Schools and robotics clubs want a small tracked robot with a gripping arm. Pupils build it from a kit, drive it by radio handset and then program it. The class should see how every joint works, and a school should be able to replace a broken piece. Pupils aged about 14 and up assemble it with screwdrivers, small spanners and glue.

The robot fetches light blocks from the floor and sets them down elsewhere. A load must keep its tilt while it is raised or lowered. The robot turns on the spot between desks, crosses cable covers and measures the distance to a wall ahead. It works indoors, on dry floors and tables, at 10 to 30 °C.

It must take the maker's existing handset receiver, 30 × 22 × 7 mm. It must also charge from the schools' two-cell chargers, which have a three-pole socket of 2.5 mm pitch.

The maker sells through school suppliers. It is a workshop with 3D printers, saws, a small mill and lathe, a laser cutter and packing benches. Its suppliers mould plastics and rubber, bend and cast metal, make springs and populate circuit boards.

| Target or limit | Value |
|---|---|
| Yearly volume | 1,000 kits |
| Load lifted from the floor | 45 g |
| Width of blocks gripped | up to 40 mm |
| Farthest floor pick-up, ahead of the tracks | at least 100 mm |
| Arm swing to each side | at least 75° |
| Speed on a level floor | at least 0.2 m/s |
| Height cleared between the tracks | at least 12 mm |
| Width over everything, arm ahead | at most 175 mm |
| Mass, ready to run | 460 g |
| Supply | 7.4 V nominal, for a 45-minute lesson |

**Design reasoning**

## What a block on the floor asks of the arm

The shoulder stands 95 mm above the floor. At the farthest floor pick the upper arm is nearly level, and a 45 g block hangs about 161 mm ahead of the shoulder. I estimate the gripper at 26 g, the forearms at 10 g, and the upper arm with its rods at 20 g.

Turning on the spot sets the drive torque. With the load the robot weighs about 4.9 N and stands on 115 mm of track. At a friction coefficient of 1, the scrub moment is 4.9 × 0.115 / 4 = 0.14 N m. Over a 134 mm gauge that is 1.05 N a track, or 0.034 N m at a sprocket of about 32 mm radius. The track's own drag comes on top.

## Choices that shape the robot

| Choice | Taken | Alternative | Why it loses |
|---|---|---|---|
| Arm drive | Both lifting servos in the turret, with rods to elbow and wrist | A servo at each joint | The shoulder holds the whole overhang: 0.071 N m for the block, 0.030 for the gripper and 0.023 for two more 12 g servos. That is 0.124 N m on a servo rated at 0.06 |
| Structure | 3 mm poplar plywood, tabs and captive nuts | Moulded plastic | 39 shapes need 39 mould cavities for 1,000 kits |
| | | 1 mm aluminium | 2.7 kg/m² against about 1.4 for the plywood, and too thin for nuts in its edges |
| | | 3 mm birch plywood | 49 g heavier in all, which takes the robot to 501 g |
| Drive ratio | 1:120 | 1:48 with the same motor | Rated torque falls from 0.055 to 0.022 N m, below the 0.034 that turning on the spot takes |

## Three parallelograms

Upper arm and forearm are both 81 mm between pivots. The right servo swings the upper arm. The left servo turns a 35 mm crank, whose rod moves the forearm's 35 mm tail. Two more rods and a triangular plate tie the gripper's angle to the turret, so a load keeps its tilt without a wrist motor. All three rods are one part.

The shoulder carries 0.79 N at 81 mm plus the upper arm's own weight, about 0.073 N m. The elbow needs about 0.060 N m with the forearm level. The rod's force depends on its angle to the crank. At the 150° limit a stalled servo gives 0.18 / (0.035 × sin 150°) = 10.3 N. The rod's weakest section is 5.3 × 3 mm, so it sees 0.65 MPa.

| Axis | Needed | Rated / peak |
|---|---|---|
| Each track | 0.034 N m plus drag | 0.055 / 0.115 N m |
| Turret | 0.06 N m gives about 30 rad/s² at 0.002 kg m² | 0.06 / 0.18 N m |
| Shoulder | 0.073 N m | 0.06 / 0.18 N m |
| Elbow | 0.060 N m | 0.06 / 0.18 N m |
| Gripper | 0.06 N m gives 1.4 N at each jaw | 0.06 / 0.18 N m |

With the upper arm 40° above level, the shoulder falls to 0.056 N m. The robot therefore lifts at full reach and carries with the arm drawn in.

The beams are 12 mm wide and joined by a tabbed web. The left beam floats by 0.6 mm on its bolt, which takes up errors in sheet and servo height.

## A turret on one shaft

The turret servo hangs through the deck, its ears clamped between two collars. The floor of the turret screws to a 20 mm round horn. The servo's shaft is then the turret's only bearing. At full reach, load and gripper tilt it with 0.44 N × 173 mm + 0.26 N × 131 mm = 0.11 N m, before the links. Whether the shaft bears that, and how far it leans, must be worked out before release; too much would call for a bearing ring under the floor.

## Jaws that close together

A 12 mm crank and a link swing one jaw. Teeth of module 1.2, cut with the jaws, swing the other. At a friction coefficient of 0.4, two jaws at 1.4 N hold 1.1 N, against the block's 0.44 N. From 22° aside, or about 23 mm between the tips, a block caught by them slips out. The servo may drive 7° past shut to take up play.

## Tracks without jockey wheels

Wheels of 31 mm radius stand 115 mm apart. Each is a stack of plywood discs, with windows that leave a hub, two spokes and a rim. Solid outer and idler discs would add 15 g. The front one has a gap in the middle for the track's lugs; in the rear one a 38-tooth disc drives them. The track is moulded 1.5% short and stretched on. The idler's post sits in a slot that gives 4 mm more, or 1.9% of the track's length. Each idler runs on two 623 bearings, with a spacer and shim between the inner rings to bear the axle screw's clamp.

## Pieces and how they are made

| Pieces | Material | Process and what it asks |
|---|---|---|
| Decks, upright plates, turret, arm, gripper, wheel discs | Poplar plywood, 3 mm | Laser cut; every shape is flat. Slots are 3.1 mm for sheet of 2.85 to 3.05 mm |
| Left beam, right lug, jaw link | Poplar plywood, 3 mm | Laser cut, then countersunk where a head must lie flush |
| Tracks | Natural rubber | Compression moulded. Two plates form the inside and lugs; four segments form the tread, which has 15° draft |
| Control board | FR4 | Assembled by a board supplier |
| Servos, gearmotors, bearings, pillars, screws | Bought | Standard sizes |

Laser cutting makes holes as easily as outlines, so fits are set by hole size: 3.2 mm clears an M3 screw, 3.1 mm is a snug pivot and 2.5 mm takes a thread-forming screw.

## Power and leads

A 7.4 V, 1.43 Ah pack feeds the board through a switch that cuts every drive. A step-down module gives the servos 5 V at up to 5 A; four stalled servos take a little over 3 A. Current limits hold each track motor to 0.115 N m, and the tracks slip at about 0.08 N m.

The motor, sensor and turret leads rise through an opening in the deck. The gripper's lead follows the front rod, rounds the elbow and runs down the web, with slack at the joints. The receiver lies under the rear deck, taking 8 mm of a 10 mm gap with its tape.

## Building and mending it

1. Fit motors and idler posts to their plates, stand all six plates in the bottom plate and close the box with the deck.
2. Fit the wheels, then stretch on the tracks.
3. Mount the turret servo. Build the turret with both lifting servos and drive its centre screw from above.
4. Add the left forearm with its rod, the gripper with the right forearm, the triangle and the levelling rods.
5. Fit the rear deck, board and battery, then plug in the leads.

The leads of motors, switch and step-down module come soldered. The switch comes already in the rear deck, as the pack connector on its lead does not pass the switch's nut. For the same reason the two are sold as one spare.

Battery and step-down module peel off hook-and-loop pads. Most wooden pieces unscrew; the bearings, wheel hubs, wrist rings and distance sensor are glued. Glued pieces are sold as ready-joined spares, each idler as a whole wheel.

## Check against the brief

| Target | Verdict |
|---|---|
| 1,000 a year | Not shown: only the tracks need a mould, but laser and press hours must be worked out, and the cost |
| 45 g from the floor | Met for lifting: 0.073 of 0.18 N m. Holding it at full reach exceeds the 0.06 N m rating, so the controller must cut such a hold short, after a time to be found by test |
| Blocks to 40 mm | Not reliably met: the jaws open to about 55 mm at the tips, each 55.5° aside. The inner ends of the gripping faces lie 21 mm ahead of pivots that stand 7.2 mm off the middle, and 7.1 mm inward, so they part to 2 × (7.2 − 7.1 cos 55.5° + 21 sin 55.5°) = 41 mm. A 40 mm block pushed in past them is pressed squarely on its sides, but enters with only 0.5 mm to spare on each. Caught by the tips alone, with the jaws about 39° aside, it takes a friction coefficient of tan 39° = 0.81, not 0.4, and the small serrations are no sure hold. The jaws must be made longer, or faced with something that grips so well |
| 100 mm ahead | Met for blocks 20 mm high: about 113 mm to the middle of the jaw pads, 109 with the idlers fully forward. Flat blocks must lie closer: at its lowest the arm reaches about 94 mm, with the jaws still 8 mm above the floor, so thinner blocks cannot be gripped. The schools must be asked for their flattest block, and the arm reach lower if need be |
| 75° each side | Met: 90°. Beyond 30° the controller limits the elbow, or the gripper would meet a track |
| 0.2 m/s | 0.27 m/s at 80 rpm; to be tested under load |
| Turning on the spot | To be tested, with the track's drag |
| 12 mm clearance | Met: 15 mm under the lowest screw heads. Crossing cable covers is to be tested |
| 175 mm width | Met: 156 mm over the axle screws, nominally 150 over the tracks |
| 460 g | Not shown: the estimate of 452 g leaves 8 g, so a whole kit must be weighed, and lightened if over. In birch, with solid wheel discs and brass pillars, it would be 528 g, of which 246 cm³ of wood at 0.68 g/cm³ make 167 g. The windows leave 213 cm³, which at poplar's 0.45 g/cm³ make 96 g, and aluminium pillars save 5 g: 528 − 167 + 96 − 5 = 452 g. On that estimate, sheet of up to 0.48 g/cm³ keeps the limit. Screws hold less well in softer wood, so the thread-forming ones must be tested in it |
| 7.4 V, 45 minutes | Voltage met. The pack allows a mean of 1.43 / 0.75 = 1.9 A; to be tested |
| Constant tilt | Met by geometry; pivot play and the turret's lean to be tested |
| Distance to a wall | Sensor fitted; a lowered gripper may stand in its beam, to be tested |
| Receiver and charger | Met: the receiver fits, and the pack has the three-pole plug |
| Hand tools, replaceable pieces | Met: the three countersunk bolts have cross recesses, as hexagon sockets would need a 2 mm key. The leads that need solder come soldered. The glued joints do not come apart, so their pieces are sold ready-joined, as are the switch and rear deck |
| 10 to 30 °C | Not shown: how warm servos, motors and step-down module run at 30 °C is to be measured |
| Joints in view | Met: each link and pivot can be seen from some side. The turret's sides hide the shoulder from beside, and the gripper's base hides the jaws' teeth from above |
| Programming | Open: the board's controller and USB socket are not in the model yet and must be placed |

The weak spots are the turret's single bearing, pivot screws that hold in one 3 mm sheet of poplar, and arm limits that exist only in the controller. Pupils' programs must not be able to bypass these, or the arm needs stops. The track's tension, about 2 N in each run, depends on the rubber and must be measured.

The kit must not be released before the thread-forming screws have been tested in poplar.

design.py (build123d, millimetres) builds the pieces and their assembly, and ends with product, the parts list, where each made piece names the folder of its shop programs. Its other words: bodies: what moves as one, the first standing still; joins: how the copies of a body hold; joints: a tree, each at 0 in the pose drawn; loops: pins that close a linkage; couples: gears, screws, belts and cables; rolls: how it runs on the floor; cables: drawn only; order: each copy with the way it comes from, and how far; show: about six seconds of the product at work; along: threaded on before the wire is fixed; yearly: how many are made in a year; spec: the ratings, loads, sizes and flows of such a product; drives: what moves each axis; tools: tool points with their payload. Part 1 of 3:

FILE: design.py
"""Tracked plywood robot with a parallel-link arm. It faces -x; its left side is -y."""
import math

from build123d import *


# Sheet, holes and joints
T = 3  # sanded poplar laser plywood, bought to 2.85-3.05
CLEAR, SNUG, PILOT = 3.2, 3.1, 2.5  # an M3 screw passes, stands as a pivot, or forms its own thread in the one sheet
COUNTERSINK = 6.3  # for an ISO 7046 M3 head
GLUE_PLAY = 0.2  # in a bonded seat
WASHER_D, SMALL_WASHER_D, WASHER_T = 7, 6, 0.5
SMALL_CLEAR = 2.2  # for a 2 mm screw
SLOT_W, TAB_PLAY, TAB_LEAD = T + 0.1, 0.2, 0.8  # the tabs' corners are cut off as a lead-in
NUT_AF, NUT_H, THIN_NUT_H, LOCK_NUT_H = 5.5, 2.4, 1.5, 4
NUT_AT, NUT_POCKET, T_SLOT_DEPTH = 3, (NUT_AF - 0.1, NUT_H + 0.2), 8  # T-slot, from the edge; the nut is pressed in by its flats and stays
GAP = 0.2  # between links that turn on each other
HEAD_GAP = 0.1  # under the head of a pivot screw

# Wheels and tracks
AXLE_X, AXLE_Z, TRACK_Y = 57.5, 32.5, 67
WHEEL_R, WHEEL_SCREW_R = 31, 19
STAR_TIP_R, STAR_WAIST_R = 3.4, 13
BEARING_D, BEARING_W, SHOULDER_D = 10, 4, 8
ROOT_R, SPROCKET_R, SPROCKET_TEETH, TOOTH_GAP = 27, WHEEL_R - 0.4, 38, 2.9
HUB_R, SPOKE_W, RIM_W = 8.5, 8, 3.5  # of the windowed discs
# The track is moulded 6.3 mm (1.5%) short and stretched on, which gives about 2 N in each run at 70 Shore A. It is drawn as moulded, so it lies in the discs' rims and the sprocket's teeth
TRACK_R = WHEEL_R - 1
TRACK_W, BAND_T, TRACK_LINKS = 15, 1.5, 82
BAND_R = TRACK_R + BAND_T / 2  # the band's middle, which keeps its length as it bends
LINK_PITCH = (4 * AXLE_X + 2 * math.pi * BAND_R) / TRACK_LINKS  # one pitch all round, which the stretch brings to the sprocket's
TREAD, TREAD_Y, TREAD_CORNER, TREAD_DRAFT = (4.5, 6.5), 3.9, 1.5, 15
LUG_BASE, LUG_TIP, LUG_H, LUG_W = 2.2, 1.2, 2.6, 2.4
END_PIN_D, END_PIN_OUT = 1.3, 0.6
DRIVE_ANGLE = -90 + 14 * 360 / SPROCKET_TEETH  # tooth gaps on the lugs at the back of the wheel
IDLER_ANGLES = (119, 178)

# Chassis
WALL_H = 24
BOTTOM_Z = AXLE_Z - WALL_H / 2 - T
DECK_Z = BOTTOM_Z + T + WALL_H
DECK_TOP = DECK_Z + T
DECK_X, DECK_HALF, DECK_NOSE_HALF = (-70, 86), 57.5, 46
BOTTOM_X, BOTTOM_HALF = (-66, 78), 54
BOTTOM_TAIL, BOTTOM_TAIL_HALF = (32, 44), 41  # it narrows between the drive wheels
BOTTOM_WINDOWS = [((-55, 66.5), (-27, 27)), ((-55, 17), (-34, 34)), ((-55, -25), (-39, 39))]
SERVO_WINDOWS, CABLE_WINDOW = [(50, 34), (34, 45)], ((15, 66.5), (-27, 27))
SPARE_HOLES = [(-66, 41), (15, 32)]
END_X, END_HALF, END_SCREW_Y = (-61, 72.5), 39, 28
END_TABS = [(-35, 5), (-19, 10), (19, 10), (35, 5)]  # place, length
AXLE_POST, INNER_BEARING_Z = 15, -BEARING_W - WASHER_T  # shimmed, so that the axle screw cannot load the balls through the wood
IDLER_PLATE_Y = TRACK_Y - T + INNER_BEARING_Z - AXLE_POST - WASHER_T
IDLER_PLATE_X, IDLER_TABS = (-66, -25), [(-52, 8), (-33, 8)]
TAKE_UP = (-4, 1)  # the idler's post is clamped in a slot, which stretches the track by up to 1.9% more
MOTOR_PLATE_X, MOTOR_TABS, MOTOR_SCREW_X = (20, 69), [(24.5, 5), (37, 5), (57, 5)], (30.5, 50.5)
IDLER_WINDOW, MOTOR_WINDOW = ((-51, -34), (-7, 7)), ((56, 65), (-7, 7))
PAD_FRONT, PAD_NOTCH = 33.6, (8, 9)  # the pad keeps the gearbox off the T-slot nuts
REAR_DECK_X, REAR_DECK_HALF, REAR_POST_H, POST_AF = (12, 85), 41, 10, 4.7
REAR_WINDOW = ((28, 69), (11, 37))  # under the board
REAR_DECK_Z = DECK_TOP + REAR_POST_H
REAR_TOP = REAR_DECK_Z + T
REAR_HOLES = [(x, y) for x in (17, 80.5) for y in (-37, 37)]
REAR_POSTS = REAR_HOLES[1:]  # the front left corner has none
TURRET_X, BASE_SIDE, BASE_POST_PITCH, BASE_POST_H = -31, 51, 44, 8
BASE_Z = DECK_TOP + BASE_POST_H
BASE_WINDOW = ((11, 20), (-14, 14))
BASE_POSTS = [(x * BASE_POST_PITCH / 2, y * BASE_POST_PITCH / 2) for x in (-1, 1) for y in (-1, 1)]

# TT gearmotor: 5.4 mm shaft with two flats, two M3 holes 17.5 mm apart
MOTOR_W, MOTOR_T, MOTOR_OUT, MOTOR_SHAFT, MOTOR_FLAT = 22.5, 18.8, 9, 5.4, 3.7
MOTOR_NOSE, MOTOR_BOX, MOTOR_SLEEVE, MOTOR_CAN, MOTOR_END = 11.3, -26.3, -37, -46, -50.5  # from the shaft
MOTOR_HOLES, MOTOR_PEG, MOTOR_TAB_Y = [(-20.5, -8.75), (-20.5, 8.75)], -11, 4
MOTOR_NECK, MOTOR_HOOK, MOTOR_STRAP = 0.7, (2.5, 4, 1.5), (6.4, 0.6)  # the sleeve steps in; its hooks; width and thickness of the clear strap
MOTOR_Y = TRACK_Y - T / 2 - MOTOR_OUT - MOTOR_T  # the shaft's end seats on the sprocket
MOTOR_PLATE_Y = MOTOR_Y - 1.5 * T

# Micro servo: 21-tooth spline of 4.8 mm, heights from the underside of its ears
SERVO_L, SERVO_W, SERVO_EARS, EAR_T = 22.8, 12.2, 32.3, 2.5
SERVO_DOWN, SERVO_UP, SERVO_BOSS, SERVO_TOP = 17.7, 6.8, 11.3, 14.6
SERVO_OFFSET = 5.3  # from the middle of the case to the output
SERVO_NOSE = SERVO_L / 2 - SERVO_OFFSET
SERVO_LEAD_Z = 3 - SERVO_DOWN
CASE_SCREWS = [(x * 9.7 - SERVO_OFFSET, y * 4.4) for x in (-1, 1) for y in (-1, 1)]
SPLINE_D, SPLINE_TEETH = 4.8, 21
HORN_HUB, HORN_REACH, HORN_T, HORN_SCREW_R, HORN_RECESS = 6.9, 16, 1.5, 11.5, (4.4, 1)
ROUND_HORN_D, ROUND_HORN_SCREW_R = 20, 7.5
LEVER_Z = 12.1  # a lever lies between the case and the horn's arm
HORN_Z = LEVER_Z + T
HORN_TOP = HORN_Z + HORN_T
HUB_HOLE, LEVER_BOSS = HORN_HUB + 0.2, 12
WINDOW = (SERVO_L + 0.4, SERVO_W + 0.3)
COLLAR, COLLAR_SCREW, LEAD_NOTCH = (38, 25), 9.4, (1.6, 5)  # a collar bears on the ears alone, so its screws clamp them

# Turret: x from its axis, z from the floor
TURRET_SERVO_Z = BASE_Z - T - EAR_T  # its ears lie between two collars under the base plate
FLOOR_Z = TURRET_SERVO_Z + HORN_TOP  # the floor rests on the round horn, and the centre screw clamps it on the hub
TURRET_HALF = 22.5  # inside
SIDE_X, SIDE_Z, SIDE_NOSE_R = (-26, 34), (FLOOR_Z - T, 108.5), 16
FLOOR_TABS, FLOOR_SCREW_X = [(-10.5, 14), (21.5, 10)], 3.5
FLOOR_WINDOW = ((13, 24), (-15, 15))
CROSS_X, CROSS_Z, CROSS_TABS, CROSS_SCREW_Z = (-21.7, 30), (66.5, 86.5), [(69.5, 6), (83.5, 6)], 76.5
TIE_SLOTS, TIE_SLOT = [(22.3, 91.8), (22.3, 96.8)], (3.2, 2.2)
BRACKET_Z, BRACKET_TAB = (74, 84), (79, 6)
BRACKET_GAP = 0.6  # the left beam floats on its bolt, and takes up what sheet, servo and horn are off
SHOULDER = Vector(-12.3, 95)

# Arm
LINK, TAIL = 81, 35
BEAM_W, FOREARM_W, ROD_W, RING_D = 12, 9, 8.5, 8
REAR_OFFSET, FRONT_OFFSET = Vector(35, 22), Vector(-10.5, 16.5)  # short sides of the levelling loops
LEFT_TABS, LEFT_SCREW_AT = [(14, 8), (68, 6)], 50  # the web's screw is fitted on this side too, or the beams would spread
RIGHT_TABS, RIGHT_SCREW_AT = [(26, 8), (57, 6)], 40
WEB_X, WEB_SHOULDERS, WEB_RELIEF = (9, 73), (20, 63), 4  # relieved for the horn and the right forearm
WEB_WINDOWS, WEB_WINDOW = (27, 61), (11, 6)
# Middle planes of the links, across the turret
SIDE_Y = TURRET_HALF + T / 2
SIDE_SERVO_Y = TURRET_HALF + T + EAR_T
LEVER_Y = SIDE_SERVO_Y - LEVER_Z - T / 2
LAYER = T + GAP
LEFT_BEAM_Y = -LEVER_Y + 2 * LAYER
BRACKET_Y = LEFT_BEAM_Y + T + BRACKET_GAP
WEB_Y = (LEFT_BEAM_Y + T / 2, LEVER_Y - T / 2)
RIGHT_FOREARM_Y, TRIANGLE_Y, LEVEL_ROD_Y = LEVER_Y - LAYER, LEVER_Y + LAYER, LEVER_Y + 2 * LAYER

# Gripper: x from the wrist's axis, y from its middle
GRIP_Y, LUG_Y = (RIGHT_FOREARM_Y - LEVER_Y) / 2, (RIGHT_FOREARM_Y + LEVER_Y) / 2 - LAYER
GRIP_HALF = LUG_Y + T / 2
GRIP_SERVO_X, GRIP_PLATE_L, GRIP_NOSE = 2.5, 34.4, -27
GRIP_GAP, EAR_PAD = CLEAR, (4, 12)  # the plates clamp the lugs' wings, and foam presses on the servo's ears
GRIP_SERVO_Z = EAR_T - GRIP_GAP / 2
GRIP_SCREWS = [(GRIP_SERVO_X + x * 14, y * 8) for x in (-1, 1) for y in (-1, 1)]
GRIP_TURNED = 1  # the tall lug bars the driver, so this screw goes in from below and shows its nut
LUG_BOSS, LUG_WINGS = 9, (-9.5, 14.5)
LUG_RINGS = 3  # glued on the right lug as a boss that reaches the rod: its screw has four diameters of thread
JAW_X, JAW_MODULE, JAW_TEETH, JAW_TIP_R, JAW_BACKLASH = -23.3, 1.2, 12, 8.3, 0.25
JAW_Y = JAW_MODULE * JAW_TEETH / 2
JAW_L, JAW_PAD, JAW_KNEE, JAW_INNER, JAW_OUTER = 29, 8, 18, 2, 6.2
SERRATIONS, SERRATION_H = 3, 0.6
# The jaws turn 0.85 degrees for each of the servo's, so its rated torque presses each with 1.4 N
JAW_TAIL, JAW_TAIL_ANGLE, JAW_LINK, JAW_CRANK, JAW_LINK_W = 14, 105, 22, 12, 6.4
JAW_LINK_END, JAW_HORN_ANGLE = 10, 60  # the horn's arm lies aside of the crank pin
GRIP_RANGE = (-7, 66)  # the servo is driven past shut, to take up backlash and play and squeeze thin work
JAW_Z = -GRIP_GAP / 2 - T - GAP - T
JAW_LINK_Z = JAW_Z - LAYER
GRIP_PITCH = 8  # nose down

# Electrics
BOARD, BOARD_CORNER, BOARD_AT, BOARD_SPACER = (66, 40, 1.6), 2, (52, 30), 6
BOARD_HOLES = [(-28.5, -15.5), (-28.5, 5.5), (28.5, -15.5), (21.5, 5.5)]
BOARD_Z = REAR_TOP + BOARD_SPACER
BOARD_TOP = BOARD_Z + BOARD[2]
PITCH, PIN, PIN_HOLE, HEADER_H, PLUG_H = 2.54, 0.64, 1, 2.5, 14  # 0.1 inch headers
XH, VH = (2.5, 5.7, 7), (3.96, 8.5, 9.4)  # JST XH and VH: pitch, depth, height
VH_HOLE, SOCKET_FLOOR, PLUG_PROUD = 1.7, 2, 3.5
SERVO_PORTS = [(-5.2 + 3.7 * k, 14.5, 90) for k in range(4)]  # x, y on the board, and the way the row runs
RADIO_PORT, SONAR_PORT = (5, -17, 0), (-11, 13.3, 90)
MOTOR_PORTS = [(-27.6, 15, 0), (-18.6, 15, 0)]
BATTERY_PORT, RAIL_PORT, RAIL_POLES = (27.6, 14.8, 0), (11.2, 11.2, 90), 5
PAD_T = 2
BATTERY, BATTERY_AT = (34, 42, 17), (64, -12)
MODULE, MODULE_AT = (21, 43, 1.6), (30.5, -15)
MODULE_CAPS = [(0.5, -16), (0.5, 16)]
RECEIVER, RECEIVER_AT = (30, 22, 7), (52, 0)
SWITCH_AT, SWITCH_HOLE, SWITCH_EAR = (90, -11), 10, 14
SONAR, SONAR_CAN, SONAR_Y, SONAR_CRYSTAL, SONAR_DROP = (45, 20, 1.6), (16, 12), 13, 3.5, 1  # HC-SR04
PACK_PLUG, PACK_PLUG_AT, PACK_POLES = (20, 10.2, 5.2), (88, 0, 25), 5  # XT30 pair, in the open behind the chassis, where fingers reach both halves
CHARGE_PLUG_AT = (70, 5, 86)  # the pack's balance lead, on which the charger goes
TIE_R, TIE_STRAP, TIE_HEAD, TIE_TAIL = 2, (2.5, 1), 4.4, 13
JOINER = (26, 8, 3)  # a servo plug in its extension's socket

YAW, ARM_ANGLE, CRANK_ANGLE = 4, 139, 59


def polar(radius, angle):
    return Vector(radius * math.cos(math.radians(angle)), radius * math.sin(math.radians(angle)))


def heading(v):
    return math.degrees(math.atan2(v.Y, v.X))


def apex(a, ra, b, rb):
    """The point ra from a and rb from b, on the right of the way from a to b."""
    d = (b - a).length
    return a + polar(ra, heading(b - a) - math.degrees(math.acos((ra * ra + d * d - rb * rb) / (2 * ra * d))))


ELBOW = SHOULDER + polar(LINK, ARM_ANGLE)
WRIST = ELBOW - polar(LINK, CRANK_ANGLE)
CRANK_PIN, TAIL_PIN = SHOULDER + polar(TAIL, CRANK_ANGLE), ELBOW + polar(TAIL, CRANK_ANGLE)
ROD_PIVOT = SHOULDER + REAR_OFFSET
LUG_TOP = FRONT_OFFSET.rotate(Axis.Z, -GRIP_PITCH)
GRIP_SHAFT = Vector(GRIP_SERVO_X - SERVO_OFFSET, 0)
JAW_PIN = Vector(JAW_X, JAW_Y) + polar(JAW_TAIL, JAW_TAIL_ANGLE)
JAW_CRANK_PIN = apex(GRIP_SHAFT, JAW_CRANK, JAW_PIN, JAW_LINK)
UP = (Align.CENTER, Align.CENTER, Align.MIN)
DOWN = (Align.CENTER, Align.CENTER, Align.MAX)


# Sketches that several pieces share

def panel(xs, ys, corner=0):
    with BuildSketch() as sketch:
        with Locations((sum(xs) / 2, sum(ys) / 2)):
            Rectangle(xs[1] - xs[0], ys[1] - ys[0])
        if corner:
            fillet(sketch.vertices(), corner)
    return sketch.sketch


def bar(start, end, width):
    return Pos((start + end) / 2, 0) * SlotCenterToCenter(end - start, width, mode=Mode.PRIVATE)


def holes(points, d):
    with BuildSketch() as sketch:
        with Locations(*points):
            Circle(d / 2)
    return sketch.sketch


def row(tabs, at, along, width, play):
    """Rectangles, given as (place, length), on the line y = at (along "x") or x = at (along "y")."""
    with BuildSketch() as sketch:
        for place, length in tabs:
            with Locations((place, at) if along == "x" else (at, place)):
                Rectangle(length + play, width, rotation=0 if along == "x" else 90)
    return sketch.sketch


def tab_row(tabs, at, along):
    """Tabs that point away from the origin."""
    with BuildSketch() as sketch:
        add(row(tabs, at, along, T, 0))
        chamfer(sketch.vertices().group_by(Axis.Y if along == "x" else Axis.X)[-1 if at > 0 else 0], TAB_LEAD)
    return sketch.sketch


def slot_row(tabs, at, along):
    return row(tabs, at, along, SLOT_W, TAB_PLAY)


def t_slot(x, y, inward):
    """Channel and pocket for an M3 screw and its ISO 4032 nut, from a point on an edge."""
    with BuildSketch() as sketch:
        with Locations(Location((x, y), inward)):
            Rectangle(T_SLOT_DEPTH, CLEAR, align=(Align.MIN, Align.CENTER))
            with Locations((NUT_AT, 0)):
                Rectangle(NUT_POCKET[1], NUT_POCKET[0], align=(Align.MIN, Align.CENTER))
    return sketch.sketch


def blend(bosses, waists):
    """Round bosses (centre, radius), anticlockwise, each tied to the next by a hollow arc of the given radius."""
    arcs = []
    for (a, ra), (b, rb), r in zip(bosses, bosses[1:] + bosses[:1], waists):
        centre = apex(a, ra + r, b, rb + r)
        arcs.append((a + (centre - a).normalized() * ra, b + (centre - b).normalized() * rb, r))
    with BuildSketch() as sketch:
        with BuildLine():
            for (centre, radius), before, (start, end, r) in zip(bosses, arcs[-1:] + arcs, arcs):
                first = heading(before[1] - centre)
                CenterArc(centre, radius, first, (heading(start - centre) - first) % 360)
                RadiusArc(start, end, r)
        make_face()
    return sketch.sketch


def servo_window(x, y):
    return Pos(x, y) * Rectangle(*WINDOW, mode=Mode.PRIVATE)


def horn_holes():
    with BuildSketch() as sketch:
        Circle(HUB_HOLE / 2)
        with Locations((HORN_SCREW_R, 0)):
            Circle(SMALL_CLEAR / 2)
    return sketch.sketch


def flatted(d, flat):
    with BuildSketch() as sketch:
        Circle(d / 2)
        Rectangle(flat, d + 1, mode=Mode.INTERSECT)
    return sketch.sketch


def shaft_hole():
    """Takes the TT gearmotor's flatted shaft."""
    return flatted(MOTOR_SHAFT + 0.1, MOTOR_FLAT + 0.1)


def wheel_holes(d):
    return holes([(-WHEEL_SCREW_R, 0), (WHEEL_SCREW_R, 0)], d)


def wheel_windows(radius):
    """They leave a rim inside that radius, the hub, and a spoke for each wheel screw."""
    with BuildSketch() as sketch:
        Circle(radius - RIM_W)
        Circle(HUB_R, mode=Mode.SUBTRACT)
        Rectangle(2 * radius, SPOKE_W, mode=Mode.SUBTRACT)
        fillet(sketch.vertices(), 2)
    return sketch.sketch


def round_horn_holes(d):
    return holes([polar(ROUND_HORN_SCREW_R, 90 * k) for k in range(4)], d)


def wall_slots():
    """What deck and bottom plate share: the slots of the six upright plates."""
    with BuildSketch() as sketch:
        for x in END_X:
            add(slot_row(END_TABS, x, "y"))
            add(holes([(x, -END_SCREW_Y), (x, END_SCREW_Y)], CLEAR))
        for side in (-1, 1):
            add(slot_row(IDLER_TABS, side * IDLER_PLATE_Y, "x"))
            add(slot_row(MOTOR_TABS, side * MOTOR_PLATE_Y, "x"))
    return sketch.sketch


def wall(xs, tabs):
    with BuildSketch() as sketch:
        add(panel(xs, (-WALL_H / 2, WALL_H / 2)))
        for side in (-1, 1):
            add(tab_row(tabs, side * (WALL_H + T) / 2, "x"))
    return sketch.sketch


def motor_holes():
    with BuildSketch() as sketch:
        add(holes([(AXLE_X + x, y) for x, y in MOTOR_HOLES], CLEAR))
        add(holes([(AXLE_X + MOTOR_PEG, 0)], 4.4))
        add(panel(*MOTOR_WINDOW, 3))
    return sketch.sketch


def side_openings():
    """What both turret sides share."""
    servo_x = SHOULDER.X + SERVO_OFFSET
    with BuildSketch() as sketch:
        add(servo_window(servo_x, SHOULDER.Y))
        add(holes([(servo_x, SHOULDER.Y + k * COLLAR_SCREW) for k in (-1, 1)], PILOT))
        add(slot_row(FLOOR_TABS, FLOOR_Z + T / 2, "x"))
        for x in CROSS_X:
            add(slot_row(CROSS_TABS, x, "y"))
        add(holes([(FLOOR_SCREW_X, FLOOR_Z + T / 2), *[(x, CROSS_SCREW_Z) for x in CROSS_X]], CLEAR))
        with Locations(*TIE_SLOTS):
            Rectangle(*TIE_SLOT)
    return sketch.sketch


def grip_openings():
    with BuildSketch() as sketch:
        add(servo_window(GRIP_SERVO_X, 0))
        add(holes(GRIP_SCREWS, CLEAR))
        with Locations((0, -LUG_Y), (0, LUG_Y)):
            Rectangle(LUG_BOSS + TAB_PLAY, SLOT_W)
    return sketch.sketch


def lug():
    with BuildSketch() as sketch:
        Rectangle(LUG_BOSS, GRIP_GAP + 2 * T)
        add(panel(LUG_WINGS, (-GRIP_GAP / 2, GRIP_GAP / 2)))
    return sketch.sketch


def jaw(tooth_angles):
    """A left jaw about its pivot: finger toward -x, gripping toward +y, with involute teeth of 20 degrees."""
    pressure, root = math.radians(20), JAW_Y - 1.25 * JAW_MODULE
    base = JAW_Y * math.cos(pressure)
    involute = lambda angle: math.tan(angle) - angle
    half = lambda r: math.degrees((math.pi * JAW_MODULE - JAW_BACKLASH) / (4 * JAW_Y) + involute(pressure) - involute(math.acos(base / r)))
    flank = lambda side: [polar(r, side * half(r)) for r in (base, (base + JAW_TIP_R) / 2, JAW_TIP_R)]
    with BuildSketch() as tooth:
        with BuildLine():
            ThreePointArc(*flank(-1))
            Line(flank(-1)[2], flank(1)[2])
            ThreePointArc(*flank(1))
            Polyline(flank(1)[0], (0, 0), flank(-1)[0])
        make_face()
    face, step = JAW_Y - HEAD_GAP, JAW_PAD / (2 * SERRATIONS)
    serration = [(-JAW_L + k * step, face - SERRATION_H * (k % 2)) for k in range(2 * SERRATIONS + 1)]
    with BuildSketch() as sketch:
        Circle(root)
        Polygon(*serration[::-1], (-JAW_L, face - 1.4), (-JAW_KNEE, -JAW_OUTER), (-root, -JAW_OUTER), (0, 0), (-root / 2, JAW_INNER), (-JAW_KNEE, JAW_INNER), align=None)
        for angle in tooth_angles:
            add(tooth.sketch, rotation=angle)
    return sketch.sketch


# Chassis

def make_deck():
    front, rear = DECK_X
    shoulder = front + DECK_HALF - DECK_NOSE_HALF
    with BuildPart() as deck:
        with BuildSketch() as plan:
            Polygon((front, -DECK_NOSE_HALF), (shoulder, -DECK_HALF), (rear, -DECK_HALF), (rear, DECK_HALF), (shoulder, DECK_HALF), (front, DECK_NOSE_HALF), align=None)
            fillet(plan.vertices(), 3)
            add(wall_slots(), mode=Mode.SUBTRACT)
            add(holes([(x, side * MOTOR_PLATE_Y) for x in MOTOR_SCREW_X for side in (-1, 1)], CLEAR), mode=Mode.SUBTRACT)
            add(holes([(TURRET_X + x, y) for x, y in BASE_POSTS] + REAR_POSTS, CLEAR), mode=Mode.SUBTRACT)
            add(holes([(x, side * y) for x, y in SPARE_HOLES for side in (-1, 1)], CLEAR), mode=Mode.SUBTRACT)
            with Locations((TURRET_X, 0)):
                for window in SERVO_WINDOWS:
                    RectangleRounded(*window, 2, mode=Mode.SUBTRACT)
            add(panel(*CABLE_WINDOW, 4), mode=Mode.SUBTRACT)
        extrude(amount=T)
    return deck.part


def make_bottom_plate():
    edge = [(BOTTOM_X[0], BOTTOM_HALF), (BOTTOM_TAIL[0], BOTTOM_HALF), (BOTTOM_TAIL[1], BOTTOM_TAIL_HALF), (BOTTOM_X[1], BOTTOM_TAIL_HALF)]
    with BuildPart() as plate:
        with BuildSketch() as plan:
            Polygon(*[(x, -y) for x, y in edge], *edge[::-1], align=None)
            fillet(plan.vertices(), 3)
            add(wall_slots(), mode=Mode.SUBTRACT)
            for window in BOTTOM_WINDOWS:
                add(panel(*window, 6), mode=Mode.SUBTRACT)
        extrude(amount=T)
    return plate.part


def make_end_plate():
    with BuildPart() as plate:
        with BuildSketch():
            add(wall((-END_HALF, END_HALF), END_TABS))
            for x in (-END_SCREW_Y, END_SCREW_Y):
                for side in (-1, 1):
                    add(t_slot(x, side * WALL_H / 2, -90 * side), mode=Mode.SUBTRACT)
            add(holes([(-SONAR_Y, -SONAR_DROP), (SONAR_Y, -SONAR_DROP)], SONAR_CAN[0] + GLUE_PLAY), mode=Mode.SUBTRACT)  # for the HC-SR04's cans
        extrude(amount=T)
    return plate.part


def make_idler_plate():
    with BuildPart() as plate:
        with BuildSketch():
            add(wall(IDLER_PLATE_X, IDLER_TABS))
            add(bar(TAKE_UP[0] - AXLE_X, TAKE_UP[1] - AXLE_X, CLEAR), mode=Mode.SUBTRACT)
            add(panel(*IDLER_WINDOW, 3), mode=Mode.SUBTRACT)
        extrude(amount=T)
    return plate.part


def make_motor_plate():
    with BuildPart() as plate:
        with BuildSketch():
            add(wall(MOTOR_PLATE_X, MOTOR_TABS))
            add(motor_holes(), mode=Mode.SUBTRACT)
            for x in MOTOR_SCREW_X:
                add(t_slot(x, WALL_H / 2, -90), mode=Mode.SUBTRACT)
        extrude(amount=T)
    return plate.part


def make_motor_pad():
    half = WALL_H / 2 - GAP
    with BuildPart() as pad:
        with BuildSketch():
            add(panel((PAD_FRONT, MOTOR_PLATE_X[1]), (-half, half), 1))
            add(motor_holes(), mode=Mode.SUBTRACT)
            with Locations((MOTOR_SCREW_X[1], WALL_H / 2 - PAD_NOTCH[1] / 2 + 1)):
                RectangleRounded(*PAD_NOTCH, 1, mode=Mode.SUBTRACT)
        extrude(amount=T)
    return pad.part


def make_rear_deck():
    with BuildPart() as deck:
        with BuildSketch():
            add(panel(REAR_DECK_X, (-REAR_DECK_HALF, REAR_DECK_HALF), 2.5))
            with Locations(SWITCH_AT):
                SlotCenterPoint((-SWITCH_EAR / 2, 0), (0, 0), SWITCH_EAR)  # ear under the switch
                Circle(SWITCH_HOLE / 2 + 0.1, mode=Mode.SUBTRACT)
            add(holes(REAR_HOLES, CLEAR), mode=Mode.SUBTRACT)
            add(panel(*REAR_WINDOW, 4), mode=Mode.SUBTRACT)
            add(holes([(BOARD_AT[0] + x, BOARD_AT[1] + y) for x, y in BOARD_HOLES], CLEAR), mode=Mode.SUBTRACT)
        extrude(amount=T)
    return deck.part


# Wheels and tracks

def make_star():
    with BuildPart() as star:
        with BuildSketch():
            add(blend([(polar(WHEEL_SCREW_R, 90 * k), STAR_TIP_R) for k in range(4)], [STAR_WAIST_R] * 4))
            Circle((BEARING_D + GLUE_PLAY) / 2, mode=Mode.SUBTRACT)  # bonded seat of a 623 bearing
            add(wheel_holes(CLEAR), mode=Mode.SUBTRACT)
        extrude(amount=T)
    return star.part


def make_outer_disc():
    with BuildPart() as disc:
        with BuildSketch():
            Circle(WHEEL_R)
            add(wheel_windows(WHEEL_R), mode=Mode.SUBTRACT)
            Circle(SHOULDER_D / 2, mode=Mode.SUBTRACT)
            add(wheel_holes(CLEAR), mode=Mode.SUBTRACT)
        extrude(amount=T)
    return disc.part


def make_idler_core():
    with BuildPart() as core:  # it holds the discs apart for the track's lugs
        with BuildSketch():
            Circle(HUB_R)
            add(bar(-WHEEL_SCREW_R, WHEEL_SCREW_R, SPOKE_W))
            add(bar(-WHEEL_SCREW_R, WHEEL_SCREW_R, SPOKE_W), rotation=90)
            Circle(SHOULDER_D / 2, mode=Mode.SUBTRACT)
            add(wheel_holes(CLEAR), mode=Mode.SUBTRACT)
        extrude(amount=T)
    return core.part


def make_idler_disc():
    with BuildPart() as disc:
        with BuildSketch():
            Circle(WHEEL_R)
            Circle((BEARING_D + GLUE_PLAY) / 2, mode=Mode.SUBTRACT)  # bonded seat of a 623 bearing
            add(wheel_holes(PILOT), mode=Mode.SUBTRACT)
            add(wheel_windows(WHEEL_R), mode=Mode.SUBTRACT)
        extrude(amount=T)
    return disc.part


def make_sprocket():
    with BuildPart() as sprocket:
        with BuildSketch():
            Circle(SPROCKET_R)
            with PolarLocations(SPROCKET_R, SPROCKET_TEETH):
                SlotOverall(2 * (SPROCKET_R - ROOT_R), TOOTH_GAP, mode=Mode.SUBTRACT)
            Circle(SMALL_CLEAR / 2, mode=Mode.SUBTRACT)
            add(wheel_holes(CLEAR), mode=Mode.SUBTRACT)
            add(wheel_windows(ROOT_R), mode=Mode.SUBTRACT)
        extrude(amount=T)
    return sprocket.part


def make_drive_disc():
    with BuildPart() as disc:
        with BuildSketch():
            Circle(WHEEL_R)
            add(shaft_hole(), mode=Mode.SUBTRACT)
            add(wheel_holes(CLEAR), mode=Mode.SUBTRACT)
            add(wheel_windows(WHEEL_R), mode=Mode.SUBTRACT)
        extrude(amount=T)
    return disc.part


def make_hub():
    with BuildPart() as hub:
        with BuildSketch():
            Circle(HUB_R)
            add(shaft_hole(), mode=Mode.SUBTRACT)
        extrude(amount=T)
    return hub.part


def link_places(shift=0.0):
    """The links on the band's inner face, evenly spaced anticlockwise from behind the sprocket: x along the band, z outward."""
    places, bend = [], math.pi * BAND_R
    for k in range(TRACK_LINKS):
        turned, along = divmod(bend / 2 + (k + 0.5 + shift) * LINK_PITCH, bend + 2 * AXLE_X)
        angle = math.degrees(min(along, bend) / BAND_R) - 90
        at = Vector(AXLE_X - max(along - bend, 0), 0) + polar(TRACK_R, angle)
        places.append(Rot(0, 0, 180 * turned) * Plane(at, polar(1, angle + 90), polar(1, angle)).location)
    return places


def make_track():
    with BuildPart() as link:
        with BuildSketch(Plane.XY.offset(BAND_T / 2)):
            with Locations((0, -TREAD_Y), (0, TREAD_Y)):
                RectangleRounded(*TREAD, TREAD_CORNER)
        extrude(amount=AXLE_Z - TRACK_R - BAND_T / 2, taper=TREAD_DRAFT)
        with BuildSketch(Plane.XZ):
            Polygon((-LUG_TIP / 2, -LUG_H), (LUG_TIP / 2, -LUG_H), (LUG_BASE / 2, 0.3), (-LUG_BASE / 2, 0.3), align=None)
        extrude(amount=LUG_W / 2, both=True)
    with BuildPart() as track:
        with BuildSketch():
            SlotCenterToCenter(2 * AXLE_X, 2 * (TRACK_R + BAND_T))
            SlotCenterToCenter(2 * AXLE_X, 2 * TRACK_R, mode=Mode.SUBTRACT)
        extrude(amount=TRACK_W / 2, both=True)
        with Locations(*link_places()):
            add(link.part)
        with Locations(*[place * Pos(0, 0, BAND_T / 2) * Rot(90, 0, 0) for place in link_places(0.5)]):
            Cylinder(END_PIN_D / 2, TRACK_W + 2 * END_PIN_OUT)
    return track.part


# Turret

def make_base_plate():
    with BuildPart() as plate:
        with BuildSketch():
            RectangleRounded(BASE_SIDE, BASE_SIDE, 2.5)
            add(holes(BASE_POSTS, CLEAR), mode=Mode.SUBTRACT)
            add(servo_window(-SERVO_OFFSET, 0), mode=Mode.SUBTRACT)
            add(holes([(-SERVO_OFFSET, k * COLLAR_SCREW) for k in (-1, 1)], CLEAR), mode=Mode.SUBTRACT)
            add(panel(*BASE_WINDOW, 3), mode=Mode.SUBTRACT)
        extrude(amount=T)
    return plate.part


def make_collar():
    with BuildPart() as collar:
        with BuildSketch():
            SlotOverall(*COLLAR)
            Rectangle(*WINDOW, mode=Mode.SUBTRACT)
            with Locations((WINDOW[0] / 2, 0)):
                Rectangle(2 * LEAD_NOTCH[0], LEAD_NOTCH[1], mode=Mode.SUBTRACT)
            add(holes([(0, -COLLAR_SCREW), (0, COLLAR_SCREW)], CLEAR), mode=Mode.SUBTRACT)
        extrude(amount=T)
    return collar.part


def make_turret_floor():
    with BuildPart() as floor:
        with BuildSketch():
            add(panel((CROSS_X[0] + T / 2 + GAP, CROSS_X[1] - T / 2 - GAP), (-TURRET_HALF, TURRET_HALF)))
            for side in (-1, 1):
                add(tab_row(FLOOR_TABS, side * SIDE_Y, "x"))
                add(t_slot(FLOOR_SCREW_X, side * TURRET_HALF, -90 * side), mode=Mode.SUBTRACT)
            Circle(SMALL_CLEAR / 2, mode=Mode.SUBTRACT)
            add(round_horn_holes(SMALL_CLEAR), mode=Mode.SUBTRACT)
            add(panel(*FLOOR_WINDOW, 3), mode=Mode.SUBTRACT)
        extrude(amount=T)
    return floor.part


def make_left_side():
    with BuildPart() as side:
        with BuildSketch() as outline:
            add(panel(SIDE_X, SIDE_Z))
            nose = outline.vertices().group_by(Axis.X)[0].sort_by(Axis.Y)[-1]
            fillet([v for v in outline.vertices() if v != nose], 2)
            fillet(outline.vertices().group_by(Axis.X)[0].sort_by(Axis.Y)[-1], SIDE_NOSE_R)
            add(side_openings(), mode=Mode.SUBTRACT)
        extrude(amount=T)
    return side.part


def make_right_side():
    (front, rear), (low, high) = SIDE_X, SIDE_Z
    crest = (ROD_PIVOT.X, ROD_PIVOT.Y + ROD_W * 0.7)
    corners = [((front, low), 2), ((rear, low), 2), ((rear, high + 4), 6), (crest, 4), ((ROD_PIVOT.X - 10, high + 4), 10), ((front, high), SIDE_NOSE_R)]
    with BuildPart() as side:
        with BuildSketch() as outline:
            Polygon(*[point for point, _ in corners], align=None)
            for point, radius in corners:
                fillet(outline.vertices().sort_by_distance(point)[0], radius)
            add(side_openings(), mode=Mode.SUBTRACT)
            add(holes([ROD_PIVOT], SNUG), mode=Mode.SUBTRACT)
        extrude(amount=T)
    return side.part


def make_cross_plate():
    with BuildPart() as plate:
        with BuildSketch():
            add(panel((-TURRET_HALF, TURRET_HALF), CROSS_Z))
            for side in (-1, 1):
                add(tab_row(CROSS_TABS, side * SIDE_Y, "y"))
                add(t_slot(side * TURRET_HALF, CROSS_SCREW_Z, 90 + 90 * side), mode=Mode.SUBTRACT)
            add(slot_row([BRACKET_TAB], BRACKET_Y, "y"), mode=Mode.SUBTRACT)
        extrude(amount=T)
    return plate.part


def make_bracket():
    with BuildPart() as bracket:
        with BuildSketch():
            add(panel((CROSS_X[0] + T / 2, CROSS_X[1] - T / 2), BRACKET_Z))
            for x in CROSS_X:
                add(tab_row([BRACKET_TAB], x, "y"))
            SlotCenterPoint((SHOULDER.X, (SHOULDER.Y + BRACKET_Z[1]) / 2), SHOULDER, BEAM_W)
            add(holes([SHOULDER], CLEAR), mode=Mode.SUBTRACT)
        extrude(amount=T)
    return bracket.part


# Arm

def make_crank():
    with BuildPart() as crank:
        with BuildSketch():
            add(bar(0, TAIL, FOREARM_W))
            Circle(LEVER_BOSS / 2)
            add(horn_holes(), mode=Mode.SUBTRACT)
            add(holes([(TAIL, 0)], SNUG), mode=Mode.SUBTRACT)
        extrude(amount=T)
    return crank.part


def make_left_beam():
    with BuildPart() as beam:
        with BuildSketch():
            add(bar(0, LINK, BEAM_W))
            add(slot_row(LEFT_TABS, 0, "x"), mode=Mode.SUBTRACT)
            add(holes([(LEFT_SCREW_AT, 0)], CLEAR), mode=Mode.SUBTRACT)
            add(holes([(LINK, 0)], SNUG), mode=Mode.SUBTRACT)
        extrude(amount=T)
        with Locations((0, 0, T)):
            CounterSinkHole(SNUG / 2, COUNTERSINK / 2, counter_sink_angle=90)  # the head lies flush, opposite the crank's horn
    return beam.part


def make_right_beam():
    with BuildPart() as beam:
        with BuildSketch():
            add(bar(0, LINK, BEAM_W))
            add(slot_row(RIGHT_TABS, 0, "x"), mode=Mode.SUBTRACT)
            add(horn_holes(), mode=Mode.SUBTRACT)
            add(holes([(RIGHT_SCREW_AT, 0), (LINK, 0)], CLEAR), mode=Mode.SUBTRACT)
        extrude(amount=T)
    return beam.part


def make_web():
    left, right = WEB_Y
    with BuildPart() as web:
        with BuildSketch():
            add(panel(WEB_X, (left, right - WEB_RELIEF)))
            add(panel(WEB_SHOULDERS, WEB_Y))
            add(tab_row(LEFT_TABS, LEFT_BEAM_Y, "x"))
            add(tab_row(RIGHT_TABS, LEVER_Y, "x"))
            add(t_slot(LEFT_SCREW_AT, left, 90), mode=Mode.SUBTRACT)
            add(t_slot(RIGHT_SCREW_AT, right, -90), mode=Mode.SUBTRACT)
            with Locations(*[(x, (left + right - WEB_RELIEF) / 2) for x in WEB_WINDOWS]):
                RectangleRounded(*WEB_WINDOW, 1, mode=Mode.SUBTRACT)
        extrude(amount=T)
    return web.part


def make_rod():
    with BuildPart() as rod:
        with BuildSketch():
            add(bar(0, LINK, ROD_W))
            add(holes([(0, 0), (LINK, 0)], CLEAR), mode=Mode.SUBTRACT)
        extrude(amount=T)
    return rod.part


def make_left_forearm():
    with BuildPart() as forearm:
        with BuildSketch():
            add(bar(-LINK, TAIL, FOREARM_W))
            Circle(BEAM_W / 2)
            add(holes([(-LINK, 0), (0, 0)], CLEAR), mode=Mode.SUBTRACT)
            add(holes([(TAIL, 0)], SNUG), mode=Mode.SUBTRACT)
        extrude(amount=T)
    return forearm.part


def make_right_forearm():
    with BuildPart() as forearm:
        with BuildSketch():
            add(bar(-LINK, 0, FOREARM_W))
            add(holes([(-LINK, 0)], CLEAR), mode=Mode.SUBTRACT)
            Circle(SNUG / 2, mode=Mode.SUBTRACT)
        extrude(amount=T)
    return forearm.part


def make_triangle():
    with BuildPart() as triangle:
        with BuildSketch():
            add(blend([(Vector(), 5), (REAR_OFFSET, ROD_W / 2), (FRONT_OFFSET, ROD_W / 2)], [38, 200, 22]))
            Circle(CLEAR / 2, mode=Mode.SUBTRACT)
            add(holes([REAR_OFFSET, FRONT_OFFSET], PILOT), mode=Mode.SUBTRACT)
        extrude(amount=T)
    return triangle.part


def make_spacer_ring():
    with BuildPart() as ring:
        with BuildSketch():
            Circle(RING_D / 2)
            Circle(CLEAR / 2, mode=Mode.SUBTRACT)
        extrude(amount=T)
    return ring.part


def make_lug_ring():
    with BuildPart() as ring:
        with BuildSketch():
            Circle(ROD_W / 2)
            Circle(PILOT / 2, mode=Mode.SUBTRACT)
        extrude(amount=T)
    return ring.part


# Gripper

def make_gripper_collar():
    with BuildPart() as collar:
        with BuildSketch():
            with Locations((GRIP_SERVO_X, 0)):
                RectangleRounded(GRIP_PLATE_L, 2 * GRIP_HALF, 1.5)
                Rectangle(WINDOW[0] + 2 * LEAD_NOTCH[0], LEAD_NOTCH[1], mode=Mode.SUBTRACT)  # it goes on over the servo's lead
            add(grip_openings(), mode=Mode.SUBTRACT)
        extrude(amount=T)
    return collar.part


def make_gripper_base():
    with BuildPart() as base:
        with BuildSketch():
            add(panel((GRIP_NOSE, GRIP_SERVO_X + GRIP_PLATE_L / 2), (-GRIP_HALF, GRIP_HALF), 1.5))
            add(grip_openings(), mode=Mode.SUBTRACT)
            add(holes([(JAW_X, -JAW_Y), (JAW_X, JAW_Y)], CLEAR), mode=Mode.SUBTRACT)
        extrude(amount=T)
    return base.part


def make_left_lug():
    with BuildPart() as left:
        with BuildSketch():
            add(lug())
            Circle(PILOT / 2, mode=Mode.SUBTRACT)
        extrude(amount=T)
    return left.part


def make_right_lug():
    foot = GRIP_GAP / 2 + T
    across = polar(ROD_W / 2, heading(LUG_TOP - Vector(0, foot)) - 90)
    with BuildPart() as right:
        with BuildSketch():
            add(lug())
            Polygon((-LUG_BOSS / 2, foot), (LUG_BOSS / 2, foot), LUG_TOP + across, LUG_TOP - across, align=None)
            add(holes([LUG_TOP], ROD_W))
            add(holes([LUG_TOP], PILOT), mode=Mode.SUBTRACT)
        extrude(amount=T)
        with Locations((0, 0, T)):
            CounterSinkHole(SNUG / 2, COUNTERSINK / 2, counter_sink_angle=90)  # the wrist bolt's head lies flush beside the servo
    return right.part


def make_left_jaw():
    with BuildPart() as left:
        with BuildSketch():
            add(jaw([k * 360 / JAW_TEETH for k in range(-4, 5)]))
            Circle(SNUG / 2, mode=Mode.SUBTRACT)
        extrude(amount=T)
    return left.part


def make_right_jaw():
    with BuildPart() as right:
        with BuildSketch():
            add(mirror(jaw([(k + 0.5) * 360 / JAW_TEETH for k in range(5)]), Plane.XZ, mode=Mode.PRIVATE))
            add(bar(0, JAW_TAIL, RING_D), rotation=JAW_TAIL_ANGLE)
            Circle(SNUG / 2, mode=Mode.SUBTRACT)
            add(holes([polar(JAW_TAIL, JAW_TAIL_ANGLE)], CLEAR), mode=Mode.SUBTRACT)
        extrude(amount=T)
    return right.part


def make_jaw_link():
    with BuildPart() as link:
        with BuildSketch():
            add(bar(0, JAW_LINK, JAW_LINK_W))
            Circle(RING_D / 2)
            add(holes([(JAW_LINK, 0)], JAW_LINK_END))
            Circle(SNUG / 2, mode=Mode.SUBTRACT)
        extrude(amount=T)
        with Locations((JAW_LINK, 0, T)):
            CounterSinkHole(SNUG / 2, COUNTERSINK / 2, counter_sink_angle=90)  # the head passes under the gripper's nuts
    return link.part


def make_jaw_crank():
    pin = polar(JAW_CRANK, -JAW_HORN_ANGLE)
    with BuildPart() as crank:
        with BuildSketch():
            add(blend([(Vector(), LEVER_BOSS / 2), (pin, RING_D / 2), (Vector(HORN_SCREW_R, 0), RING_D / 2)], [60, 12, 60]))
            add(horn_holes(), mode=Mode.SUBTRACT)
            add(holes([pin], CLEAR), mode=Mode.SUBTRACT)
        extrude(amount=T)
    return crank.part


# Control board

def pin_row(count, pitch):
    return [((k - (count - 1) / 2) * pitch, 0) for k in range(count)]


PORTS = [*[(port, 3, PITCH) for port in SERVO_PORTS], (RADIO_PORT, 6, PITCH), (SONAR_PORT, 4, PITCH), *[(port, 2, XH[0]) for port in MOTOR_PORTS], (RAIL_PORT, RAIL_POLES, XH[0]), (BATTERY_PORT, 2, VH[0])]


def make_control_board():
    with BuildPart() as board:
        with BuildSketch():
            RectangleRounded(*BOARD[:2], BOARD_CORNER)
            add(holes(BOARD_HOLES, CLEAR), mode=Mode.SUBTRACT)
            for (x, y, angle), count, pitch in PORTS:
                with Locations(Location((x, y), angle)):
                    add(holes(pin_row(count, pitch), VH_HOLE if pitch == VH[0] else PIN_HOLE), mode=Mode.SUBTRACT)
        extrude(amount=BOARD[2])
    return board.part


# Bought units

def spline(play=0.0):
    with BuildSketch() as sketch:
        Polygon(*[polar(SPLINE_D / 2 + play - 0.3 * (k % 2), k * 180 / SPLINE_TEETH) for k in range(2 * SPLINE_TEETH)], align=None)
    return sketch.sketch


def make_servo_case():
    with BuildPart() as case:
        with BuildSketch(Plane.XY.offset(-SERVO_DOWN)):
            with Locations((-SERVO_OFFSET, 0)):
                RectangleRounded(SERVO_L, SERVO_W, 0.6)
        extrude(amount=SERVO_DOWN + SERVO_UP)
        with BuildSketch(Plane.XY.offset(4 - SERVO_DOWN), Plane.XY.offset(EAR_T + 1)):  # seams of floor and lid
            with Locations((-SERVO_OFFSET, 0)):
                Rectangle(SERVO_L + 1, SERVO_W + 1)
                Rectangle(SERVO_L - 0.4, SERVO_W - 0.4, mode=Mode.SUBTRACT)
        extrude(amount=0.2, mode=Mode.SUBTRACT)
        with BuildSketch():
            with Locations((-SERVO_OFFSET, 0)):
                RectangleRounded(SERVO_EARS, SERVO_W, 1)
                with GridLocations(27.8, 0, 2, 1):
                    Circle(1, mode=Mode.SUBTRACT)
        extrude(amount=EAR_T)
        with BuildSketch(Plane.XY.offset(SERVO_UP)):
            Circle(5.8)
            with Locations((-6.5, 0)):
                Circle(2.8)
        extrude(amount=SERVO_BOSS - SERVO_UP)
        with Locations((0, 0, SERVO_BOSS)):
            Hole(SPLINE_D / 2 + 0.05, 4)
        with Locations(*[(x, y, -SERVO_DOWN) for x, y in CASE_SCREWS]):
            Cylinder(1.2, 1, align=UP, mode=Mode.SUBTRACT)
        with Locations((-SERVO_OFFSET, 0, -SERVO_DOWN)):
            Cylinder(2.5, 0.2, align=UP, mode=Mode.SUBTRACT)  # dimple in the floor
        with Locations((SERVO_NOSE, 0, SERVO_LEAD_Z)):
            Box(3, 4, 1.6, mode=Mode.SUBTRACT)  # the lead comes out here
    return case.part


def make_servo_screw():
    with BuildPart() as head:
        Cylinder(1.2, 1, align=UP)
        Box(1.5, 0.35, 0.5, align=UP, mode=Mode.SUBTRACT)
        Box(0.35, 1.5, 0.5, align=UP, mode=Mode.SUBTRACT)
    return head.part


def make_servo_output():
    with BuildPart() as output:
        with Locations((0, 0, SERVO_BOSS - 4)):
            Cylinder(SPLINE_D / 2, 4, align=UP)
        with BuildSketch(Plane.XY.offset(SERVO_BOSS)):
            add(spline())
        extrude(amount=SERVO_TOP - SERVO_BOSS)
        with Locations((0, 0, SERVO_TOP)):
            Hole(1, 5)
    return output.part


def horn(plan):
    with BuildPart() as part:
        with Locations((0, 0, SERVO_BOSS + 0.6)):
            Cylinder(HORN_HUB / 2, HORN_TOP - SERVO_BOSS - 0.6, align=UP)
        with BuildSketch(Plane.XY.offset(HORN_Z)):
            add(plan)
        extrude(amount=HORN_T)
        with BuildSketch(Plane.XY.offset(SERVO_BOSS)):
            add(spline(0.02))
        extrude(amount=SERVO_TOP - SERVO_BOSS, mode=Mode.SUBTRACT)
        Hole(SMALL_CLEAR / 2)
    return part.part


def make_horn():
    with BuildSketch() as arm:
        Polygon((0, -3), (HORN_REACH - 2, -2), (HORN_REACH - 2, 2), (0, 3), align=None)
        add(holes([(HORN_REACH - 2, 0)], 4))
        add(holes([(HORN_SCREW_R, 0)], 1.5), mode=Mode.SUBTRACT)
        add(holes([(6.5, 0), (9, 0), (14, 0)], 1), mode=Mode.SUBTRACT)
    with BuildPart() as part:
        add(horn(arm.sketch))
        with Locations((0, 0, HORN_TOP)):
            Hole(HORN_RECESS[0] / 2, HORN_RECESS[1])
    return part.part


def make_turret_horn():
    with BuildSketch() as disc:
        Circle(ROUND_HORN_D / 2)
        add(round_horn_holes(1.5), mode=Mode.SUBTRACT)
    return horn(disc.sketch)


def make_gearbox():
    with BuildPart() as box:
        with BuildSketch() as plan:
            add(panel((MOTOR_BOX, MOTOR_NOSE), (-MOTOR_W / 2, MOTOR_W / 2)))
            fillet(plan.vertices().group_by(Axis.X)[-1], 5)
        extrude(amount=MOTOR_T)
        with BuildSketch(Plane.YZ.offset(MOTOR_BOX)):
            with Locations((0, MOTOR_T / 2)):
                add(flatted(MOTOR_W, MOTOR_T - 2 * MOTOR_NECK), rotation=90)
        extrude(amount=MOTOR_SLEEVE - MOTOR_BOX)
        with BuildSketch(Plane.XY.offset(MOTOR_T / 2 - 1.5)):
            add(bar(MOTOR_NOSE, MOTOR_NOSE + 3, 5.4))
            add(holes([(MOTOR_NOSE + 3, 0)], 2.8), mode=Mode.SUBTRACT)
        extrude(amount=3)
        with Locations((0, 0, MOTOR_T)):
            Cylinder(4.5, 0.4, align=UP)
        with Locations((MOTOR_PEG, 0, 0)):
            Cylinder(2, 2, align=DOWN)
        with Locations((MOTOR_SLEEVE + 5, 0, MOTOR_T / 2)):
            Box(*MOTOR_HOOK[:2], MOTOR_T - 2 * MOTOR_NECK + 2 * MOTOR_HOOK[2])  # hooks of the motor's strap
        with Locations(*MOTOR_HOLES):
            Hole(1.55)
        with Locations((0, 0, MOTOR_T + 0.4)):
            Hole(MOTOR_SHAFT / 2 + 0.05, 10.4)
    return box.part


def make_motor_can():
    with BuildPart() as can:
        with BuildSketch(Plane.YZ.offset(MOTOR_SLEEVE)):
            with Locations((0, MOTOR_T / 2)):
                add(flatted(20.2, 15.1), rotation=90)
        extrude(amount=MOTOR_CAN - MOTOR_SLEEVE)
    return can.part


def make_motor_cap():
    with BuildPart() as cap:
        with BuildSketch(Plane.YZ.offset(MOTOR_CAN)):
            with Locations((0, MOTOR_T / 2)):
                add(flatted(20.2, 15.1), rotation=90)
        extrude(amount=MOTOR_END - MOTOR_CAN)
        with Locations(Location((MOTOR_END, 0, MOTOR_T / 2), (0, -90, 0))):
            Cylinder(4.8, 2, align=UP)
        with Locations(*[(MOTOR_END + 2, y, MOTOR_T / 2 + 7.5) for y in (-MOTOR_TAB_Y, MOTOR_TAB_Y)]):
            Box(2, 0.4, 1.6, align=UP)  # solder tabs
    return cap.part


def make_motor_strap():
    width, thickness = MOTOR_STRAP
    xs, half = (MOTOR_END - 2, MOTOR_SLEEVE + 8), MOTOR_T / 2 - MOTOR_NECK
    with BuildPart() as strap:
        with BuildSketch(Plane.XZ.shift_origin((0, 0, MOTOR_T / 2))):
            add(panel((xs[0] - thickness, xs[1]), (-half - thickness, half + thickness)))
            add(panel(xs, (-half, half)), mode=Mode.SUBTRACT)
        extrude(amount=width / 2, both=True)
        with Locations((MOTOR_SLEEVE + 5, 0, MOTOR_T / 2)):
            Box(*MOTOR_HOOK[:2], 2 * MOTOR_T, mode=Mode.SUBTRACT)
    return strap.part

def make_motor_shaft():
    with BuildPart() as shaft:
        with Locations((0, 0, MOTOR_T - 10)):
            Cylinder(MOTOR_SHAFT / 2, 11, align=UP)
        with BuildSketch(Plane.XY.offset(MOTOR_T)):
            add(flatted(MOTOR_SHAFT, MOTOR_FLAT))
        extrude(amount=MOTOR_OUT)
        with Locations((0, 0, MOTOR_T + MOTOR_OUT)):
            Hole(0.8, 8)
    return shaft.part


def make_bearing_inner():
    with BuildPart() as ring:
        Cylinder(2.6, BEARING_W, align=UP)
        Hole(1.5)
    return ring.part


def make_bearing_outer():
    with BuildPart() as ring:
        Cylinder(BEARING_D / 2, BEARING_W, align=UP)
        with Locations((0, 0, 0), (0, 0, BEARING_W)):
            Cylinder(4.2, 0.6, mode=Mode.SUBTRACT)  # the shields lie back
        Hole(2.65)
    return ring.part


def pan_screw(d, length, head, height, point=0.0):
    """Pan head with a cross recess; pointed if it is a tapping screw."""
    tip = (0.2, point - length) if point else (0.38 * d, 0.12 * d - length)
    with BuildPart() as screw:
        with BuildSketch(Plane.XZ):
            with BuildLine():
                Polyline((0.29 * head, height), (0, height), (0, -length), (tip[0], -length), (d / 2, tip[1]), (d / 2, 0), (head / 2, 0), (head / 2, 0.4 * height))
                TangentArc((head / 2, 0.4 * height), (0.29 * head, height), tangent=(0, 1))
            make_face()
        revolve(axis=Axis.Z)
        with BuildSketch(Plane.XY.offset(height)):
            Rectangle(0.52 * head, 0.13 * head)
            Rectangle(0.13 * head, 0.52 * head)
        extrude(amount=-0.6 * height, mode=Mode.SUBTRACT)
    return screw.part


def make_m3_screw(length):
    return pan_screw(3, length, 5.6, 2.4)


def make_countersunk_screw(length):
    with BuildPart() as screw:
        Cylinder(1.5, length, align=DOWN)
        Cone(1.5, COUNTERSINK / 2, COUNTERSINK / 2 - 1.5, align=DOWN)
        with BuildSketch():
            Rectangle(2.9, 0.7)
            Rectangle(0.7, 2.9)
        extrude(amount=-1.1, mode=Mode.SUBTRACT)
    return screw.part


def make_m2_screw(length):
    return pan_screw(2, length, 4, 1.6)


def make_tapping_screw(length):
    return pan_screw(2, length, 3.8, 1.66, 1.6)


def hexagon(across, height, bore):
    with BuildPart() as part:
        Cylinder(0.59 * across, height, align=UP)
        chamfer(part.edges().filter_by(GeomType.CIRCLE), 0.08 * across)
        with BuildSketch():
            RegularPolygon(across / 2, 6, major_radius=False)
        extrude(amount=height, mode=Mode.INTERSECT)
        Hole(bore / 2)
    return part.part


def make_nut(height=NUT_H):
    return hexagon(NUT_AF, height, 3)


def make_lock_nut():
    with BuildPart() as nut:
        Cylinder(2.6, LOCK_NUT_H, align=UP)
        fillet(nut.edges().group_by(Axis.Z)[-1], 0.4)
        add(make_nut())
        Hole(1.5)
    return nut.part


def make_post(length):
    return hexagon(POST_AF, length, 3)


def make_board_pillar():
    with BuildPart() as pillar:
        add(make_post(BOARD_SPACER))
        with Locations((0, 0, 1)):
            Cylinder(1.5, BOARD_SPACER + 1, align=DOWN)
    return pillar.part


def make_hexagon_screw(length):
    with BuildPart() as screw:
        add(hexagon(NUT_AF, 2, 3))
        with Locations((0, 0, 2)):
            Cylinder(1.5, length + 2, align=DOWN)
        chamfer(screw.edges().group_by(Axis.Z)[0], 0.36)
    return screw.part


def make_washer(d=WASHER_D):
    with BuildPart() as washer:
        Cylinder(d / 2, WASHER_T, align=UP)
        Hole(CLEAR / 2)
    return washer.part


def make_sleeve(length):
    with BuildPart() as sleeve:
        Cylinder(3, length, align=UP)
        chamfer(sleeve.edges().filter_by(GeomType.CIRCLE), 0.2)
        Hole(CLEAR / 2)
    return sleeve.part


def make_pad(length, width, thickness=PAD_T):
    with BuildPart() as pad:
        with BuildSketch():
            RectangleRounded(length, width, 1)
        extrude(amount=thickness)
    return pad.part


def make_battery():
    with BuildPart() as pack:
        Box(*BATTERY, align=UP)
        fillet(pack.edges().filter_by(Axis.Y), 6)
        fillet(pack.faces().filter_by(Axis.Y).edges(), 3)
    return pack.part


def make_module_board():
    with BuildPart() as board:
        Box(*MODULE, align=UP)
        with Locations((-8, -15), (8, 15)):
            Hole(1.5)
        with GridLocations(MODULE[0] - 3.5, MODULE[1] - 3.5, 2, 2):
            Hole(0.6)
    return board.part


def make_module_capacitor():
    with BuildPart() as capacitor:
        Cylinder(4, 10.5, align=UP)
        fillet(capacitor.edges().group_by(Axis.Z)[-1], 0.6)
        Box(8.3, 8.3, 1.5, align=UP)
    return capacitor.part


def make_module_choke():
    with BuildPart() as choke:
        with BuildSketch():
            RectangleRounded(12, 12, 2)
        extrude(amount=7)
    return choke.part


def make_module_chip():
    with BuildPart() as chip:
        Box(9, 10, 4.5, align=UP)
        with Locations(*[(6.5, y, 0) for y, _ in pin_row(5, 1.7)]):
            Box(4, 0.8, 1, align=UP)
    return chip.part


def make_module_trimmer():
    with BuildPart() as trimmer:
        Box(4.8, 9.5, 10, align=UP)
        with Locations((1, 3.4, 10)):
            Cylinder(1.1, 1.5, align=UP)
    return trimmer.part


def make_receiver():
    with BuildPart() as case:
        Box(*RECEIVER, align=UP)
        fillet(case.edges().filter_by(Axis.X), 2)
    return case.part


def make_switch():
    with BuildPart() as switch:
        Cylinder(SWITCH_EAR / 2, 2.5, align=UP)
        fillet(switch.edges().group_by(Axis.Z)[-1], 1.5)
        Cylinder(4, 4.5, align=UP)
        fillet(switch.edges().group_by(Axis.Z)[-1], 1)
        Cylinder(SWITCH_HOLE / 2, 11, align=DOWN)
        with Locations((0, -2.5, -11), (0, 2.5, -11)):
            Box(2.8, 0.5, 4, align=DOWN)
    return switch.part


def make_switch_nut():
    return hexagon(12, 2, SWITCH_HOLE)


def make_sonar_board():
    with BuildPart() as board:
        Box(*SONAR, align=DOWN)
        with BuildSketch(Plane.XY):
            with Locations((0, 7)):
                SlotOverall(10, 4)
        extrude(amount=SONAR_CRYSTAL)
        with Locations((0, -7, -SONAR[2])):
            Box(4 * PITCH, PITCH, 8, align=DOWN)  # its plug
    return board.part


def make_sonar_can():
    with BuildPart() as can:
        Cylinder(SONAR_CAN[0] / 2, SONAR_CAN[1], align=UP)
        chamfer(can.edges().group_by(Axis.Z)[-1], 0.5)
        with Locations((0, 0, SONAR_CAN[1])):
            Hole(6.3, 1)
    return can.part


def make_header(count):
    with BuildPart() as header:
        Box(count * PITCH, PITCH - 0.04, HEADER_H, align=UP)
        with Locations(*[(x, y, -3) for x, y in pin_row(count, PITCH)]):
            Box(PIN, PIN, 9 + HEADER_H, align=UP)
    return header.part


def make_plug(count):
    with BuildPart() as plug:
        Box(count * PITCH, PITCH - 0.04, PLUG_H, align=UP)
        with Locations(*pin_row(count, PITCH)):
            Box(PIN - 0.04, PIN, 6.5, align=UP, mode=Mode.SUBTRACT)  # the contact pinches its pin
            with Locations((0, 0, PLUG_H)):
                Box(1.7, 1.7, 3, align=DOWN, mode=Mode.SUBTRACT)
    return plug.part
